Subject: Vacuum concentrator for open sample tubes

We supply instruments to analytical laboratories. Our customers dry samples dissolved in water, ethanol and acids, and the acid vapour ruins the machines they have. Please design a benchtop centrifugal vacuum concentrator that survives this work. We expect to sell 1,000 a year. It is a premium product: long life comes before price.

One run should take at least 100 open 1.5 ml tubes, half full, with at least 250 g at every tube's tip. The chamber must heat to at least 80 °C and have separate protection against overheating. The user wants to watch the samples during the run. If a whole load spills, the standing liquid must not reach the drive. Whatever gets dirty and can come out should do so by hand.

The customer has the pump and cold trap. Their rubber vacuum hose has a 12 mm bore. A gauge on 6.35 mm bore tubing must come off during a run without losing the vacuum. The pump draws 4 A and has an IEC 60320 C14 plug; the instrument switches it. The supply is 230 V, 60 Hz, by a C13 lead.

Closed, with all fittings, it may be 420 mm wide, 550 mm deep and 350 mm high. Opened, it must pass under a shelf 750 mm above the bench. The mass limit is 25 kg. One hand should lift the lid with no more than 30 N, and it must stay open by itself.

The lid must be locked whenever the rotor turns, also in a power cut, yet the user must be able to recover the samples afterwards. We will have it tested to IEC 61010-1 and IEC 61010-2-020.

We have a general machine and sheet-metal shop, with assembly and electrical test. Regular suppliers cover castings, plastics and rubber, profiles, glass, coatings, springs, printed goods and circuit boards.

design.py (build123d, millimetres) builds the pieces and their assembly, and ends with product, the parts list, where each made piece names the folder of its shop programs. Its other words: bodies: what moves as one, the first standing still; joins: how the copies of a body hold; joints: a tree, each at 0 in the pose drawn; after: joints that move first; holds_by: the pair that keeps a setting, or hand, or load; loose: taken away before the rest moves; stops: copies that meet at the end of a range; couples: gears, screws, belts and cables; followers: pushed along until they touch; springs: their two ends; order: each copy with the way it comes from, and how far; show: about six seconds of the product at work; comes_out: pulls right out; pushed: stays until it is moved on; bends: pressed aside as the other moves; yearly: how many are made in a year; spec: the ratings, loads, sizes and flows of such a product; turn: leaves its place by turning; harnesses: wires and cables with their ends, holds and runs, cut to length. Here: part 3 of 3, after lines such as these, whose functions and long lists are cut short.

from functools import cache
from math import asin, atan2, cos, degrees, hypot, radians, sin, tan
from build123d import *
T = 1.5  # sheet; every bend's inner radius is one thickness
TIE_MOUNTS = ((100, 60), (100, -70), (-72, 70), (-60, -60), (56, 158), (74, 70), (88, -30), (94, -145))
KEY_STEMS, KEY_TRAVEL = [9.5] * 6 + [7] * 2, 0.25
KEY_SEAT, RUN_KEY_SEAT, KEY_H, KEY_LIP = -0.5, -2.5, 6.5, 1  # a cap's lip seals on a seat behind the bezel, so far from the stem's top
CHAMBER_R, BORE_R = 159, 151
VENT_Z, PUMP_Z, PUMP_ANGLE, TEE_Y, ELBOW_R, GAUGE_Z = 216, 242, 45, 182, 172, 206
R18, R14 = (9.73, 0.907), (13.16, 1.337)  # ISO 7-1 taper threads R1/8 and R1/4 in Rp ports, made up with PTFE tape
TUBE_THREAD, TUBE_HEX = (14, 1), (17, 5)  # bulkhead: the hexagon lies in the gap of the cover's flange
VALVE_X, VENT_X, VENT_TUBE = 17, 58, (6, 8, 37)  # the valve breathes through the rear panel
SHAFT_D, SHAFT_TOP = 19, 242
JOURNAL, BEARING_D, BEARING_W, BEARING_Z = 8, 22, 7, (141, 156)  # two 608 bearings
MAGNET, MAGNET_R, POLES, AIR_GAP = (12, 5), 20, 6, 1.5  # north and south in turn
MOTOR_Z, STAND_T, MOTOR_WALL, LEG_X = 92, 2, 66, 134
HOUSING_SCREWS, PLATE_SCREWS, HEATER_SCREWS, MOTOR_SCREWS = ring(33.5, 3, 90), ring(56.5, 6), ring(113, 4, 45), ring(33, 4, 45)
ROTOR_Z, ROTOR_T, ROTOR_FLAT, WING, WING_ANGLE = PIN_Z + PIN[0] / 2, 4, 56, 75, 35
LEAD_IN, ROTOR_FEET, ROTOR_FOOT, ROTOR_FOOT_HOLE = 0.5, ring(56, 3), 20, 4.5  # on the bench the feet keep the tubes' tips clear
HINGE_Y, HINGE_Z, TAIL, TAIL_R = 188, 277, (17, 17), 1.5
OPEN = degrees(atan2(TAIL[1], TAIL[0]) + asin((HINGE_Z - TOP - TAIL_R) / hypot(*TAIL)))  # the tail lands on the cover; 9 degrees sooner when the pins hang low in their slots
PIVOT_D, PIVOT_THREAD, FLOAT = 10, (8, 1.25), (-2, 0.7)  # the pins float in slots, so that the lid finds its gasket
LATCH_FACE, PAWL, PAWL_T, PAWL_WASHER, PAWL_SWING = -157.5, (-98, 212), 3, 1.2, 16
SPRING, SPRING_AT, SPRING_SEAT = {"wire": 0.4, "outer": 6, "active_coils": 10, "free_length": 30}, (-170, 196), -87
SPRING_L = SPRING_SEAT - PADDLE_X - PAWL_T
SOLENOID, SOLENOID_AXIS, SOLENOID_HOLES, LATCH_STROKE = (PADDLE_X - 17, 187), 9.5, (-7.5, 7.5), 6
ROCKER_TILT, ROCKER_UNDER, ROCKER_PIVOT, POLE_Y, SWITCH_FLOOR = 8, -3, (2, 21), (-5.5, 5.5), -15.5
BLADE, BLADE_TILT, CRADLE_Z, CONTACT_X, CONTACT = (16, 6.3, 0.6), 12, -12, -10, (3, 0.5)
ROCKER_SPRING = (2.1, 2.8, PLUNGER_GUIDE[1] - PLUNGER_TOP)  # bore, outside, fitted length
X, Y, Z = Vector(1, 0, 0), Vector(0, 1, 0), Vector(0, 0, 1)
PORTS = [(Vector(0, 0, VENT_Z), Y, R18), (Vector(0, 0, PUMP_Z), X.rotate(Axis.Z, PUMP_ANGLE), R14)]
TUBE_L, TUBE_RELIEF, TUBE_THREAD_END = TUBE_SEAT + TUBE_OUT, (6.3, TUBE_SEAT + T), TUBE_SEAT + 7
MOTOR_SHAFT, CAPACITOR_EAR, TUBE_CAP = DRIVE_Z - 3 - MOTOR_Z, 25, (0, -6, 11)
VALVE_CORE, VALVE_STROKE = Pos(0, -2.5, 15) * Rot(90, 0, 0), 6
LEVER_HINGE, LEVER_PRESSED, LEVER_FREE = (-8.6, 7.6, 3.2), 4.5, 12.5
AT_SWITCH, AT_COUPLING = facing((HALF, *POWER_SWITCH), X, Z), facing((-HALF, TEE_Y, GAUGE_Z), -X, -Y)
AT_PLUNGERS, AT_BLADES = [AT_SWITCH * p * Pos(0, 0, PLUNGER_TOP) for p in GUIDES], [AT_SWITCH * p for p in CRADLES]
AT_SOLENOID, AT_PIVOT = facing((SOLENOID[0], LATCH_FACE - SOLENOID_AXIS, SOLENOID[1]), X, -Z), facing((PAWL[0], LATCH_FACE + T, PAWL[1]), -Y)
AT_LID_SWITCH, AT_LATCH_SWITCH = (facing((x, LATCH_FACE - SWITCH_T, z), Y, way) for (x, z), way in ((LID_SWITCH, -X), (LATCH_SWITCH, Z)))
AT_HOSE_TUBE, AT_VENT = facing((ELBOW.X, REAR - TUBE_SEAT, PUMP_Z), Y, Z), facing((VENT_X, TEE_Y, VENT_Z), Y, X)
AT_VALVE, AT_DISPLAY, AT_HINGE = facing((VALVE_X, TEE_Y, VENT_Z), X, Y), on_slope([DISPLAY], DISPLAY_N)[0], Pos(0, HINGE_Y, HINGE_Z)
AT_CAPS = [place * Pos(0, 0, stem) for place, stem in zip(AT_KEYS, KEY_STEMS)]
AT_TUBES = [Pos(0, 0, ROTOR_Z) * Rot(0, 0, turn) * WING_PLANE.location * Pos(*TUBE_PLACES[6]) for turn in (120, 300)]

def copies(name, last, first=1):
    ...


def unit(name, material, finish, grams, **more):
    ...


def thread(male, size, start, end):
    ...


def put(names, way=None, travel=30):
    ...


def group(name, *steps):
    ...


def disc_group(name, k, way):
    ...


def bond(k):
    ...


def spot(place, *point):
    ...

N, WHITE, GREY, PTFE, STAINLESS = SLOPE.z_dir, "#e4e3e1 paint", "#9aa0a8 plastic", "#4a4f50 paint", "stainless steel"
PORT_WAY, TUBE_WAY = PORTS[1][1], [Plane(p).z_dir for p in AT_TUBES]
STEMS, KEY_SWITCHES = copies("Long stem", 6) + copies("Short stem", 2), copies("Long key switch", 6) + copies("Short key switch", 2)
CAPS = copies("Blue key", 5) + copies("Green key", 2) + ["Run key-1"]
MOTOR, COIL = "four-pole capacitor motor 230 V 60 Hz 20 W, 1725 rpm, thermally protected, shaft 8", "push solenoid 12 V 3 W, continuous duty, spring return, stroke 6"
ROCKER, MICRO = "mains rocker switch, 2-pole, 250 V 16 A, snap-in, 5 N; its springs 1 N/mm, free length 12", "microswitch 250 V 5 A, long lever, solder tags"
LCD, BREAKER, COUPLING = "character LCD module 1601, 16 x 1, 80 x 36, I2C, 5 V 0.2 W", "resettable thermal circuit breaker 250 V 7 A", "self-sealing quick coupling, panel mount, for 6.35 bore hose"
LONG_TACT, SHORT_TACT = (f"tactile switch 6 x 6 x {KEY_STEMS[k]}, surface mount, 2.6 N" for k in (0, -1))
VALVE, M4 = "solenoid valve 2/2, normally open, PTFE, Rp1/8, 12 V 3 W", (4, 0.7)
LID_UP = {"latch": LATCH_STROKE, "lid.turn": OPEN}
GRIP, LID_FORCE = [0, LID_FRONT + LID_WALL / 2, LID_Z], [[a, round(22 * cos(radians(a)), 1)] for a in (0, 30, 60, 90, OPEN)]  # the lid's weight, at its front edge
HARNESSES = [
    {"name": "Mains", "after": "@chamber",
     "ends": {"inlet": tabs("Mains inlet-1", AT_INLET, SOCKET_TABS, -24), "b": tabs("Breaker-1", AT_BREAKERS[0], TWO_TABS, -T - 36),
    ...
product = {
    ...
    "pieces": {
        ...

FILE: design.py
        **{name: {"bought": "ISO7045 M3x6"} for name in ("Board screw", "Cut-out screw", "Solenoid screw", "Pawl screw")},
        **{name: {"bought": "TAPPING 3.5x13"} for name in ("Bezel screw", "Lid screw")},
        "Panel screw": {"bought": "TAPPING 2.2x6.5"}, "Foot screw": {"bought": "ISO7045 M5x12"}, "Lid switch screw": {"bought": "ISO7045 M2x10"}, "Lid switch nut": {"bought": "ISO4032 M2"},
        "Set screw": {"bought": "ISO4026 M4x6", "finish": STAINLESS}, "Drive pin": {"bought": "ISO2338 4x26", "material": "stainless steel 316"},
        **{name: {"bought": "ISO4032 M4"} for name in ("Nut", "Earth nut")}, **{name: {"bought": "CLINCH M4"} for name in ("Clinch nut", "Bracket nut")},
        "Foot nut": {"bought": "CLINCH M5"}, "Standoff": {"bought": "STANDOFF M3x12"}, "Pawl pivot": {"bought": "STANDOFF M3x6"},
        **{name: {"bought": "STUD M4x12"} for name in ("Earth stud", "Capacitor stud", "Cover stud", "Spring guide")}, "Rivet": {"bought": "RIVET 3x7", "material": "stainless steel 316"},
        "Bearing outer ring": {"bought": "BEARING 608", "material": "stainless steel 440C"}, "Bearing inner ring": {"bought": "BEARING 608", "material": "stainless steel 440C"},  # 2RS, with FKM seals and PFPE grease
        "Wave washer": unit("wave spring washer for bearing 608, 21.6 x 17.8 x 0.3, 30 N", "stainless spring steel 301", STAINLESS, 0.3, flexible=True),
        "Housing O-ring": {"bought": "ORING 40x2.5", "material": "rubber FKM"},
        "Inner O-ring": {"bought": "ORING 85x2.5", "material": "rubber FKM"}, "Outer O-ring": {"bought": "ORING 95x2.5", "material": "rubber FKM"},
        "Magnet": unit("samarium-cobalt disc magnet 12 x 5, to 250 C", "magnet SmCo", "nickel", 4.7),
        "Circlip": unit("bore circlip DIN 472 22 x 1", "stainless spring steel 301", STAINLESS, 1, flexible=True),
        "Heater washer": unit("large washer 4.3 x 16 x 1", "steel", "zinc steel", 1.5),
        **{name: unit("serrated lock washer DIN 6798 A 4.3", "spring steel", "zinc steel", 0.2) for name in ("Earth lock washer", "Chamber lock washer")},
        "Pawl washer": unit("thrust washer 4.3 x 9 x 1.2", "acetal (POM)", "black plastic", 0.1),
        "Rotor foot": unit("hexagon standoff M4 x 20, female-female, 7 across flats", "PP", "white plastic", 0.6, threads=[thread(False, M4, (0, 0, 0), (0, 0, ROTOR_FOOT))]),
        "Hinge washer": unit("thrust washer 10.3 x 14 x 1.5", "acetal (POM)", "black plastic", 0.2),
        "Earth tab": unit("angled tab 6.3 x 0.8 with M4 hole", "brass", "tin", 0.8),
        "Foot": unit("rubber foot 25 x 20, screw hole M5, 14 kg", "rubber", "black rubber", 8),
        "Tie mount": unit("adhesive cable tie mount 19 x 19", "PA6", "white plastic", 0.7),
        "Mains inlet": unit("IEC appliance inlet C14, 10 A, snap-in, 1.5 mm panel", "PA6", "black plastic", 9),
        "Outlet": unit("IEC appliance outlet F, 250 V 10 A, snap-in", "PA6", "black plastic", 12),  # pump and strobe
        "Breaker": unit(BREAKER, "PBT", "black plastic", 14, threads=[thread(True, (9.5, 1), (0, 0, -T), (0, 0, 8))]),
        "Breaker nut": unit("panel nut 3/8 inch", "brass", "nickel", 2, threads=[thread(False, (9.5, 1), (0, 0, 0), (0, 0, 2.5))]),
        "Power switch": unit(ROCKER, "PA6", "black plastic", 10), "Power rocker": unit(ROCKER, "PA6", "black plastic", 2),
        "Rocker plunger": unit(ROCKER, "PA6", "white plastic", 0.04), "Contact blade": unit(ROCKER, "brass", "silver", 0.6),
        "Rocker spring": unit(ROCKER, "spring steel", "steel", 0.07),
        "Motor": unit(MOTOR, "steel shells with copper", "zinc steel", 1200, threads=[thread(False, M4, (*p, 0), (*p, -8)) for p in MOTOR_SCREWS]),
        "Motor shaft": unit(MOTOR, "steel", "steel", 30),
        "Run capacitor": unit("motor run capacitor 1.5 uF 450 V, box with ear and 6.3 tabs", "PP", "black plastic", 20),
        "Heater": unit("tubular ring heater 230 V 300 W", "stainless steel 304", STAINLESS, 110),
        "Heat cut-out": unit("thermal cut-out thermostat 130 C, 250 V 10 A", "bakelite", "black plastic", 6),
        "Temperature probe": unit("NTC thermistor sensor 10k in a ring lug, to 150 C", "brass", "nickel", 2),
        "Elbow": unit("hose barb elbow 45 degrees, R1/4, hose 10 mm", "PP", "white plastic", 6, threads=[thread(True, R14, *(spot(Rot(0, 90 - PUMP_ANGLE, 0), 0, 0, z) for z in (-11, -20.5)))]),
        "Hose clip": unit("ear clamp for 15 mm hose, band 7", "stainless steel 304", STAINLESS, 2),
        "Tube nut": unit("thin panel nut M14x1, hexagon 17, 2.5 thick, brass", "brass", "nickel", 2, threads=[thread(False, TUBE_THREAD, (0, 0, 0), (0, 0, 2.5))]),
        "Tee": unit("pipe tee R1/8 with barb for 6.35 bore hose", "PP", "white plastic", 7,
                    threads=[thread(True, R18, (0, 0, 15), (0, 0, 25)), thread(True, R18, (0, -20, 0), (0, -30.5, 0))]),
        "Vent elbow": unit("push-in elbow R1/8, 8 mm tube, swivelling", "PP", "white plastic", 5, threads=[thread(True, R18, (-10, 0, 0), (-19, 0, 0))]),
        "Grommet": unit("rubber grommet for a 12 mm hole, 12 x 8, 1.5 mm panel", "rubber", "black rubber", 0.8, flexible=True),
        "Vent valve": unit(VALVE, "PTFE", "dark green plastic", 105, threads=[thread(False, R18, (0, 0, z), (0, 0, z + 9)) for z in (0, 21)]), "Valve core": unit(VALVE, "PTFE", "white plastic", 5),
        "Gauge coupling": unit(COUPLING, "stainless steel 316", "chrome", 30, threads=[thread(True, (12.7, 1.06), (0, 0, 0), (0, 0, -13))]),
        "Gauge insert": unit("insert for the quick coupling, barb for 6.35 bore tubing", "stainless steel 316", "chrome", 8),
        "Coupling nut": unit("panel nut 1/2 inch", "brass", "nickel", 3, threads=[thread(False, (12.7, 1.06), (0, 0, 0), (0, 0, 3))]),
        "Display": unit(LCD, "glass-filled epoxy board", "black", 20), "Display glass": unit(LCD, "glass", "#86b552, lit", 15),
        "Long key switch": unit(LONG_TACT, "PA6", "black plastic", 0.2), "Long stem": unit(LONG_TACT, "PA6", "black plastic", 0.1),
        "Short key switch": unit(SHORT_TACT, "PA6", "black plastic", 0.2), "Short stem": unit(SHORT_TACT, "PA6", "black plastic", 0.1),
        "Latch solenoid": unit(COIL, "steel with copper", "zinc steel", 40, threads=[thread(False, (3, 0.5), (0, SOLENOID_AXIS, k), (0, 4, k)) for k in SOLENOID_HOLES]),
        "Latch plunger": unit(COIL, "steel", "nickel", 5),
        **{name: unit(MICRO, "PBT", "black plastic", 1.6) for name in ("Lid switch", "Latch switch")},
        **{name: unit(MICRO, "stainless spring steel 301", STAINLESS, 0.2) for name in ("Lid switch lever", "Latch switch lever")},
        "Sample tube": unit("microcentrifuge tube 1.5 ml", "PP", "clear", 1, prop=True),
    },
    "bodies": {
        "frame": ["Base-1"],
        "lid": ["Hinge bar-1", "Lid surround-1", "Glass tape-1", "Lid glass-1", "Striker-1", *copies("Glass clip", 4), *copies("Lid screw", 13), *copies("Hinge pin", 2), *copies("Hinge washer", 2)],
        "spindle": ["Shaft-1", "Drive pin-1", "Bearing spacer-1", *copies("Bearing inner ring", 2), "Magnet disc-1", *copies("Magnet", POLES), "Set screw-1"],
        "motor": ["Motor shaft-1", "Magnet disc-2", *copies("Magnet", 2 * POLES, POLES + 1), "Set screw-2"],
        "rotor": ["Rotor hub-1", "Rotor-1", *copies("Rivet", 6), *copies("Rotor foot", 3), *copies("Rotor screw", 3)],
        "tube 1": ["Sample tube-1"], "tube 2": ["Sample tube-2"],
        "latch": ["Latch plunger-1"], "pawl": ["Latch pawl-1"], "latch switch": ["Latch switch lever-1"],
        "vent": ["Valve core-1"], "lid switch": ["Lid switch lever-1"], "power": ["Power rocker-1", *copies("Rocker spring", 2)],
        **{f"plunger {k}": [f"Rocker plunger-{k}"] for k in (1, 2)}, **{f"blade {k}": [f"Contact blade-{k}"] for k in (1, 2)},
        **{f"key {k}": list(pair) for k, pair in enumerate(zip(STEMS, CAPS), 1)},
    },
    "joins": [
        *[[c, "Base-1", "press"] for c in copies("Foot nut", 4) + copies("Clinch nut", 2) + copies("Earth stud", 5) + ["Capacitor stud-1"] + copies("Standoff", 4)],
        *[[c, "Cover-1", "press"] for c in copies("Clinch nut", 6, 3) + copies("Cover stud", 4)],
        *[[c, host, "press"] for k, host in ((7, "Leg-1"), (9, "Leg-2"), (11, "Leg-3"), (13, "Left front bracket-1"), (15, "Right front bracket-1")) for c in copies("Clinch nut", k + 1, k)],
        *[[c, "Front panel-1", "weld"] for c in ("Left front bracket-1", "Right front bracket-1")],  # spot welds
        *[[c, "Base-1", "glue"] for c in copies("Tie mount", len(TIE_MOUNTS))],
        *[[c, "Rear panel-1", "snap"] for c in ("Mains inlet-1", *copies("Outlet", 2), "Grommet-1")], ["Power switch-1", "Cover-1", "snap"],
        *[[c, "Left front bracket-1", "press"] for c in ("Pawl pivot-1", "Spring guide-1")], ["Pawl screw-1", "Pawl pivot-1", "glue"],  # thread locker
        *[[c, "Pump hose-1", "clamp"] for c in copies("Hose clip", 2)], *[["Pump hose-1", c, "clamp"] for c in ("Elbow-1", "Hose tube-1")], ["Vent tube-1", "Vent elbow-1", "press"],
        ["Rotor hub-1", "Rotor-1", "press"],
        *[[c, "Shaft-1", "press"] for c in (*copies("Bearing inner ring", 2), "Drive pin-1")],  # the k5 seat is drawn at nominal size
        *[[c, f"Magnet disc-{k // POLES + 1}", "glue"] for k, c in enumerate(copies("Magnet", 2 * POLES))],  # epoxy for 150 C
        *[[f"Set screw-{k}", f"Magnet disc-{k}", "glue"] for k in (1, 2)], *[[c, "Motor-1", "glue"] for c in copies("Motor screw", 4)],  # thread locker
        *[[c, "Hinge bar-1", "glue"] for c in copies("Hinge pin", 2)], *[[c, "Chamber-1", "glue"] for c in copies("Housing screw", 3)],  # thread locker
        *[[c, "Key board-1", "solder"] for c in KEY_SWITCHES], *[[cap, stem, "press"] for cap, stem in zip(CAPS, STEMS)],
        *[[f"Bracket nut-{k}", f"{side} hinge bracket-1", "press"] for side, ks in (("Left", (1, 2, 5)), ("Right", (3, 4, 6))) for k in ks],
        *[[f"Earth stud-{k}", host, "press"] for k, host in enumerate(("Cover-1", "Rear panel-1", "Right front bracket-1"), 6)],
        ["Gauge insert-1", "Gauge coupling-1", "snap"],  # the coupling's tab frees it
        ["Lid gasket-1", "Chamber-1", "snap"],  # pushed into its dovetail groove, and lifted off by hand
        *[["Switch pad-1", c, "glue"] for c in ("Bezel-1", "Display window-1")], *[["Glass tape-1", c, "glue"] for c in ("Lid surround-1", "Lid glass-1")],
    ],
    "joints": [
        {"name": "lid", "type": "turn-slide", "on": "frame", "moves": "lid", "at": [0, HINGE_Y, HINGE_Z], "axis": [0, 0, 1], "about": [-1, 0, 0], "range": {"slide": list(FLOAT), "turn": [0, OPEN]}, "holds_by": "hand",
         "after": {"latch": LATCH_STROKE}},
        {"name": "motor", "type": "hinge", "on": "frame", "moves": "motor", "at": [0, 0, MOTOR_Z], "axis": [0, 0, 1]},
        {"name": "spindle", "type": "hinge", "on": "frame", "moves": "spindle", "at": [0, 0, BEARING_Z[0]], "axis": [0, 0, 1]},
        {"name": "rotor", "type": "slide", "on": "spindle", "moves": "rotor", "at": [0, 0, ROTOR_Z], "axis": [0, 0, 1], "range": [0, 120], "comes_out": True, "holds_by": "hand", "after": LID_UP},
        *[{"name": f"tube {k}", "type": "slide", "on": "rotor", "moves": f"tube {k}", "at": list(p.position), "axis": list(way), "range": [0, 40], "loose": True, "after": LID_UP}
          for k, (p, way) in enumerate(zip(AT_TUBES, TUBE_WAY), 1)],
        {"name": "latch", "type": "slide", "on": "frame", "moves": "latch", "at": list(AT_SOLENOID.position), "axis": [1, 0, 0], "range": [0, LATCH_STROKE]},  # 0 is without power, and locked
        {"name": "pawl", "type": "hinge", "on": "frame", "moves": "pawl", "at": list(AT_PIVOT.position), "axis": [0, -1, 0], "range": [0, PAWL_SWING]},
        {"name": "vent", "type": "slide", "on": "frame", "moves": "vent", "at": spot(AT_VALVE, 0, 0, 15), "axis": [0, 0, 1], "range": [0, VALVE_STROKE]},
        *[{"name": name, "type": "hinge", "on": "frame", "moves": name, "at": spot(p, *LEVER_HINGE), "axis": [0, 1, 0], "range": [-LEVER_PRESSED, LEVER_FREE - LEVER_PRESSED]}
          for name, p in (("lid switch", AT_LID_SWITCH), ("latch switch", AT_LATCH_SWITCH))],
        {"name": "power", "type": "hinge", "on": "frame", "moves": "power", "at": list(AT_SWITCH.position), "axis": [0, 1, 0], "range": [0, 2 * ROCKER_TILT], "holds_by": ["Rocker plunger-1", "Contact blade-1"]},
        *[{"name": f"blade {k}", "type": "hinge", "on": "frame", "moves": f"blade {k}", "at": list(p.position), "axis": [0, -1, 0], "range": [0, 2 * BLADE_TILT]} for k, p in enumerate(AT_BLADES, 1)],  # 0 is closed
        *[{"name": f"plunger {k}", "type": "slide", "on": "power", "moves": f"plunger {k}", "at": list(p.position), "axis": list(Plane(p).z_dir), "range": [0, 0.5]} for k, p in enumerate(AT_PLUNGERS, 1)],
        *[{"name": f"key {k}", "type": "slide", "on": "frame", "moves": f"key {k}", "at": list(p.position), "axis": list(-N), "range": [0, KEY_TRAVEL]} for k, p in enumerate(AT_CAPS, 1)],
    ],
    "stops": [{"joint": "lid.turn", "at": 0, "between": ["Lid glass-1", "Lid gasket-1"]}, {"joint": "lid.turn", "at": OPEN, "between": ["Hinge bar-1", "Cover-1"]},
              *[{"joint": "lid.slide", "at": z, "between": ["Hinge pin-2", "Right hinge bracket-1"]} for z in FLOAT],
              {"joint": "rotor", "at": 0, "between": ["Rotor hub-1", "Drive pin-1"]},
              *[{"joint": "power", "at": a, "between": ["Power rocker-1", "Power switch-1"]} for a in (0, 2 * ROCKER_TILT)]],
    "couples": [{"follows": "spindle", "drive": "motor", "ratio": 1, "between": ["Magnet-1", "Magnet-7"]}],  # magnetic, through the seal plate; it slips at about 0.55 N m
    "followers": [{"joint": "pawl", "between": ["Latch pawl-1", "Latch plunger-1"], "toward": -1}, {"joint": "latch switch", "between": ["Latch switch lever-1", "Latch pawl-1"], "toward": 1},
                  {"joint": "lid switch", "between": ["Lid switch lever-1", "Striker-1"], "toward": 1},
                  *[{"joint": f"blade {k}", "between": [f"Contact blade-{k}", "Power rocker-1"], "pushed": True} for k in (1, 2)],
                  *[{"joint": f"plunger {k}", "between": [f"Rocker plunger-{k}", f"Contact blade-{k}"], "toward": -1} for k in (1, 2)]],
    "bends": [["Lid gasket-1", "Lid glass-1"]],
    "springs": [{"copy": "Latch spring-1", "from": ["frame", [SPRING_SEAT, *SPRING_AT]], "to": ["pawl", [SPRING_SEAT - SPRING_L, *SPRING_AT]]},
                *[{"copy": f"Rocker spring-{k}", "from": ["power", spot(p, 0, 0, ROCKER_SPRING[2])], "to": [f"plunger {k}", list(p.position)]} for k, p in enumerate(AT_PLUNGERS, 1)]],
    "order": [
        put("Base-1"), put(copies("Foot nut", 4), Z), put(copies("Clinch nut", 2), -Y), put(copies("Earth stud", 5) + ["Capacitor stud-1"] + copies("Standoff", 4), -Z),
        put(copies("Foot", 4), -Z), put(copies("Foot screw", 4), -Z), put([*copies("Tie mount", len(TIE_MOUNTS)), "Control board-1", "Run capacitor-1"], Z),
        put([*copies("Board screw", 4), "Nut-1", *copies("Earth lock washer", 5)], Z),
        group("shaft", put("Shaft-1"), put("Drive pin-1", X)), disc_group("driven disc", 1, -Z), disc_group("drive disc", 2, Z),
        # each bearing is pressed on by its inner ring, while the outer one slides in the housing
        group("spindle", put("Bearing housing-1"), put("Housing O-ring-1", Z), put("@shaft", Z, 50), put("Wave washer-1", -Z, 45), put(["Bearing outer ring-2", "Bearing inner ring-2"], -Z, 45), put("Bearing spacer-1", -Z, 40),
              put(["Bearing outer ring-1", "Bearing inner ring-1"], -Z), put("Circlip-1", -Z), put("@driven disc", -Z), put("Set screw-1", X)),
        group("drive", put("Motor bracket-1"), put(["Motor-1", "Motor shaft-1"], -Z), put(copies("Motor screw", 4), Z), put("@drive disc", Z), put("Set screw-2", X, 20)),
        *[group(f"leg {k}", put(f"Leg-{k}"), put(copies("Clinch nut", 6 + 2 * k, 5 + 2 * k), Z)) for k in (1, 2, 3)],
        group("vent", put("Tee-1"), put(["Vent valve-1", "Valve core-1"], X), put("Vent elbow-1", X)),
        group("chamber", put("Chamber-1"), put("@spindle", -Z, 130), put(copies("Housing screw", 3), -Z, 40),
              put(["Inner O-ring-1", "Outer O-ring-1", "Heater-1", "Heat cut-out-1", "Temperature probe-1"], -Z), put(["Seal plate-1", *copies("Heater washer", 4)], -Z), put("Sensor board-1", -Z),
              put(copies("Plate screw", 6) + copies("Cut-out screw", 2) + copies("Chamber screw", 5), -Z), put("@drive", -Z), *[put(f"@leg {k}", -Z) for k in (1, 2, 3)],
              put(copies("Chamber screw", 16, 7), -Z), put("Elbow-1", PORT_WAY), put("@vent", Y), put("Pump hose-1", Y), put(copies("Hose clip", 2), Y, 80), put("Hose tube-1", Y)),
        put("@chamber", Z, 60), put(copies("Cabinet screw", 12, 7), -Z), put(copies("Earth nut", 5), Z), put("Chamber lock washer-1", -Z), put("Chamber screw-6", -Z),
        *[group(f"{side} hinge", put(f"{side} hinge bracket-1"), put(copies("Bracket nut", 2 * k, 2 * k - 1), -Z), put(f"Bracket nut-{k + 4}", -Y)) for k, side in enumerate(("Left", "Right"), 1)],
        group("cover", put("Cover-1"), *bond(1), put(copies("Clinch nut", 6, 3), -Y), put(["Cover stud-1", "Cover stud-3", "Gauge coupling-1"], -X, 40),
              put(["Cover stud-2", "Cover stud-4"], X), put(["Power switch-1", "Power rocker-1", *copies("Rocker spring", 2), *copies("Rocker plunger", 2), *copies("Contact blade", 2)], X), put("Coupling nut-1", X, 40),
              put("@Left hinge", -Z, 45), put("@Right hinge", -Z, 45), put(copies("Hinge screw", 4), Z)),
        put("@cover", Z, 250), put("Nut-2", X, 15), put("Nut-3", -X, 15),
        group("rear", put("Rear panel-1"), *bond(2), put(["Mains inlet-1", *copies("Outlet", 2), "Grommet-1"], Y), put(copies("Breaker", 2), -Y), put(copies("Breaker nut", 2), Y)),
        put("@rear", Y, 60), put([*copies("Cabinet screw", 6), *copies("Hinge screw", 6, 5), "Tube nut-1", "Vent tube-1"], Y, 50),
        group("keys", put("Key board-1"), put(KEY_SWITCHES + STEMS, N), *[put(cap, N) for cap in CAPS]),
        group("bezel", put("Bezel-1"), put("Switch pad-1", N), put("Display window-1", -N), put(["Display-1", "Display glass-1"], -N), put("@keys", -N), put(copies("Panel screw", 8), -N)),
        *[group(f"{side} front", put(f"{side} front bracket-1"), put(copies("Clinch nut", k + 1, k), Z)) for k, side in ((13, "Left"), (15, "Right"))],
        group("front", put("Front panel-1"), put("@Left front", Y, 90), put("@Right front", Y, 90), *bond(3),
              put("Pawl pivot-1", Y), put("Spring guide-1", X), put("Latch spring-1", -X), put("Pawl washer-1", -Y), {"put": ["Latch pawl-1"], "path": [[0, -4, 0], [-20, 0, 0], [0, -30, 0]]}, put("Pawl screw-1", -Y),
              *[put(pair, -Y, 20) for pair in (["Latch solenoid-1", "Latch plunger-1"], ["Lid switch-1", "Lid switch lever-1"], ["Latch switch-1", "Latch switch lever-1"])],
              put(copies("Solenoid screw", 2), Y), put(copies("Lid switch screw", 4), -Y), put(copies("Lid switch nut", 4), Y),
              put("@bezel", N, 80), {"put": ["Bezel screw-1"], "path": [list(N * -15), list(X * 90)]}, put(copies("Bezel screw", 4, 2), -N, 90)),
        put("@front", -Y, 120), put(copies("Cabinet screw", 16, 13), -Z), put("Lid gasket-1", Z),
        group("rotor", put("Rotor-1"), put("Rotor hub-1", Z), put(copies("Rivet", 6), Z), put(copies("Rotor foot", 3), -Z), put(copies("Rotor screw", 3), Z)), put("@rotor", Z, 120),
        *[put(f"Sample tube-{k}", way, 45) for k, way in enumerate(TUBE_WAY, 1)],
        group("lid", put("Lid surround-1"), put("Glass tape-1", -Z), put("Lid glass-1", -Z), put(["Striker-1", *copies("Glass clip", 4)], -Z), put("Hinge bar-1", Y), put(copies("Lid screw", 13), -Z)),
        put("@lid", Z, 70),  # the striker rides down the pawl's ramp
        put(copies("Hinge washer", 2), Z), put("Hinge pin-1", -X), put("Hinge pin-2", X),
        put("Gauge insert-1", -X),
    ],
    "harnesses": HARNESSES,
    "show": [
        {"move": {"latch": LATCH_STROKE}, "light": True, "seconds": 0.2}, {"move": {"lid.turn": OPEN}, "seconds": 1.2}, {"move": {"lid.turn": 0}, "seconds": 1.2},
        {"move": {"key 8": KEY_TRAVEL}, "seconds": 0.2}, {"move": {"key 8": 0, "latch": 0, "vent": VALVE_STROKE}, "seconds": 0.3},
        {"move": {"motor": 1800}, "seconds": 3, "steady": True}, {"move": {"vent": 0}, "seconds": 0.3},
    ],
    "spec": {
        "size": [388, 490, 297], "grams": 21000, "volts": 230, "watts": 370, "hot": {"Heater-1": 130}, "rpm": 1725, "rcf": 400, "range_c": [15, 100],
        "mates": [["Rotor-1", "tube 1.5 hole"]],

        "wetted": ["Chamber-1", "Lid glass-1", "Lid gasket-1", "Shaft-1", "Rotor-1", "Rotor hub-1", "Elbow-1", "Hose tube-1", "Tee-1", "Vent valve-1", "Sample tube-1",
                   "Pump hose-1", "Vent elbow-1", "Vent tube-1", "Drive pin-1", "Rotor foot-1", "Rotor screw-1", "Rivet-1", "Bearing housing-1", "Bearing outer ring-2", "Bearing inner ring-2",
                   "Bearing spacer-1", "Wave washer-1", "Circlip-1", "Housing screw-1", "Magnet disc-1", "Magnet-1", "Seal plate-1", "Inner O-ring-1", "Housing O-ring-1"],
        "meets": ["water", "ethanol", "acid"],
        "loads": [{"in": "Chamber-1", "bar": -1}],
        "flows": [{"of": "vapour", "bar": -1, "in": list(PORTS[1][0] + PORT_WAY * (BORE_R + 2)), "out": spot(AT_HOSE_TUBE, 0, 0, TUBE_L - 2), "bore": 7},
                  {"of": "air", "in": spot(AT_VENT, 0, 0, VENT_TUBE[2]), "out": [0, BORE_R + 2, VENT_Z], "open": {"vent": 0}, "shut": {"vent": VALVE_STROKE}, "bore": 3}],
        "acts": [
            {"act": "hose on barb", "mate": "rubber vacuum hose 12 x 22", "grip": "Hose tube-1", "at": spot(AT_HOSE_TUBE, 0, 0, TUBE_L), "hold": "Cover-1", "by": ["hose stretch"], "curve": [[0, 0], [2, 10], [25, 50]], "source": "worked"},  # stretched 6% over the plain tube, then clamped
            {"act": "switch on", "joint": "power", "from": 2 * ROCKER_TILT, "to": 0, "grip": "Power rocker-1", "at": spot(AT_SWITCH, 9, 0, 3), "hold": "Base-1",
             "by": [*copies("Rocker spring", 2), *[[f"Rocker plunger-{k}", f"Contact blade-{k}"] for k in (1, 2)]],
             "curve": [[16, 0], [15.5, 4.9], [11, 4.2], [6, -0.4], [0.5, -1.2], [0, 0]], "source": "worked"},
            {"act": "lid open", "joint": "lid.turn", "from": 0, "to": OPEN, "grip": "Lid surround-1", "at": GRIP, "hold": "Base-1", "by": ["weight"], "curve": LID_FORCE, "source": "worked"},
            {"act": "tube from hole", "joint": "tube 1", "from": 0, "to": 40, "grip": "Sample tube-1", "at": spot(AT_TUBES[0], *TUBE_CAP), "hold": "Rotor-1", "by": [["Sample tube-1", "Rotor-1"]],
             "curve": [[0, 0.02], [40, 0.01]], "source": "worked"},
            {"act": "lift", "joint": "rotor", "from": 0, "to": 120, "grip": "Rotor hub-1", "at": [0, 0, SHAFT_TOP - 12], "hold": "Base-1", "by": ["weight"], "curve": [[0, 4.9], [120, 4.9]], "source": "worked"},
            {"act": "lid close", "joint": "lid.turn", "from": OPEN, "to": 0, "grip": "Lid surround-1", "at": GRIP, "hold": "Base-1", "by": ["weight"], "curve": [[a, -f] for a, f in LID_FORCE[::-1]], "source": "worked"},
            {"act": "key press", "joint": "key 8", "from": 0, "to": KEY_TRAVEL, "grip": "Run key-1", "at": spot(AT_CAPS[7], 0, 0, RUN_KEY_SEAT + KEY_H), "hold": "Base-1", "by": ["the bought switch's snap dome"],
             "curve": [[0, 0], [0.12, 2.6], [0.22, 1.3], [KEY_TRAVEL, 2.6]], "source": "worked"},
        ],
    },
}
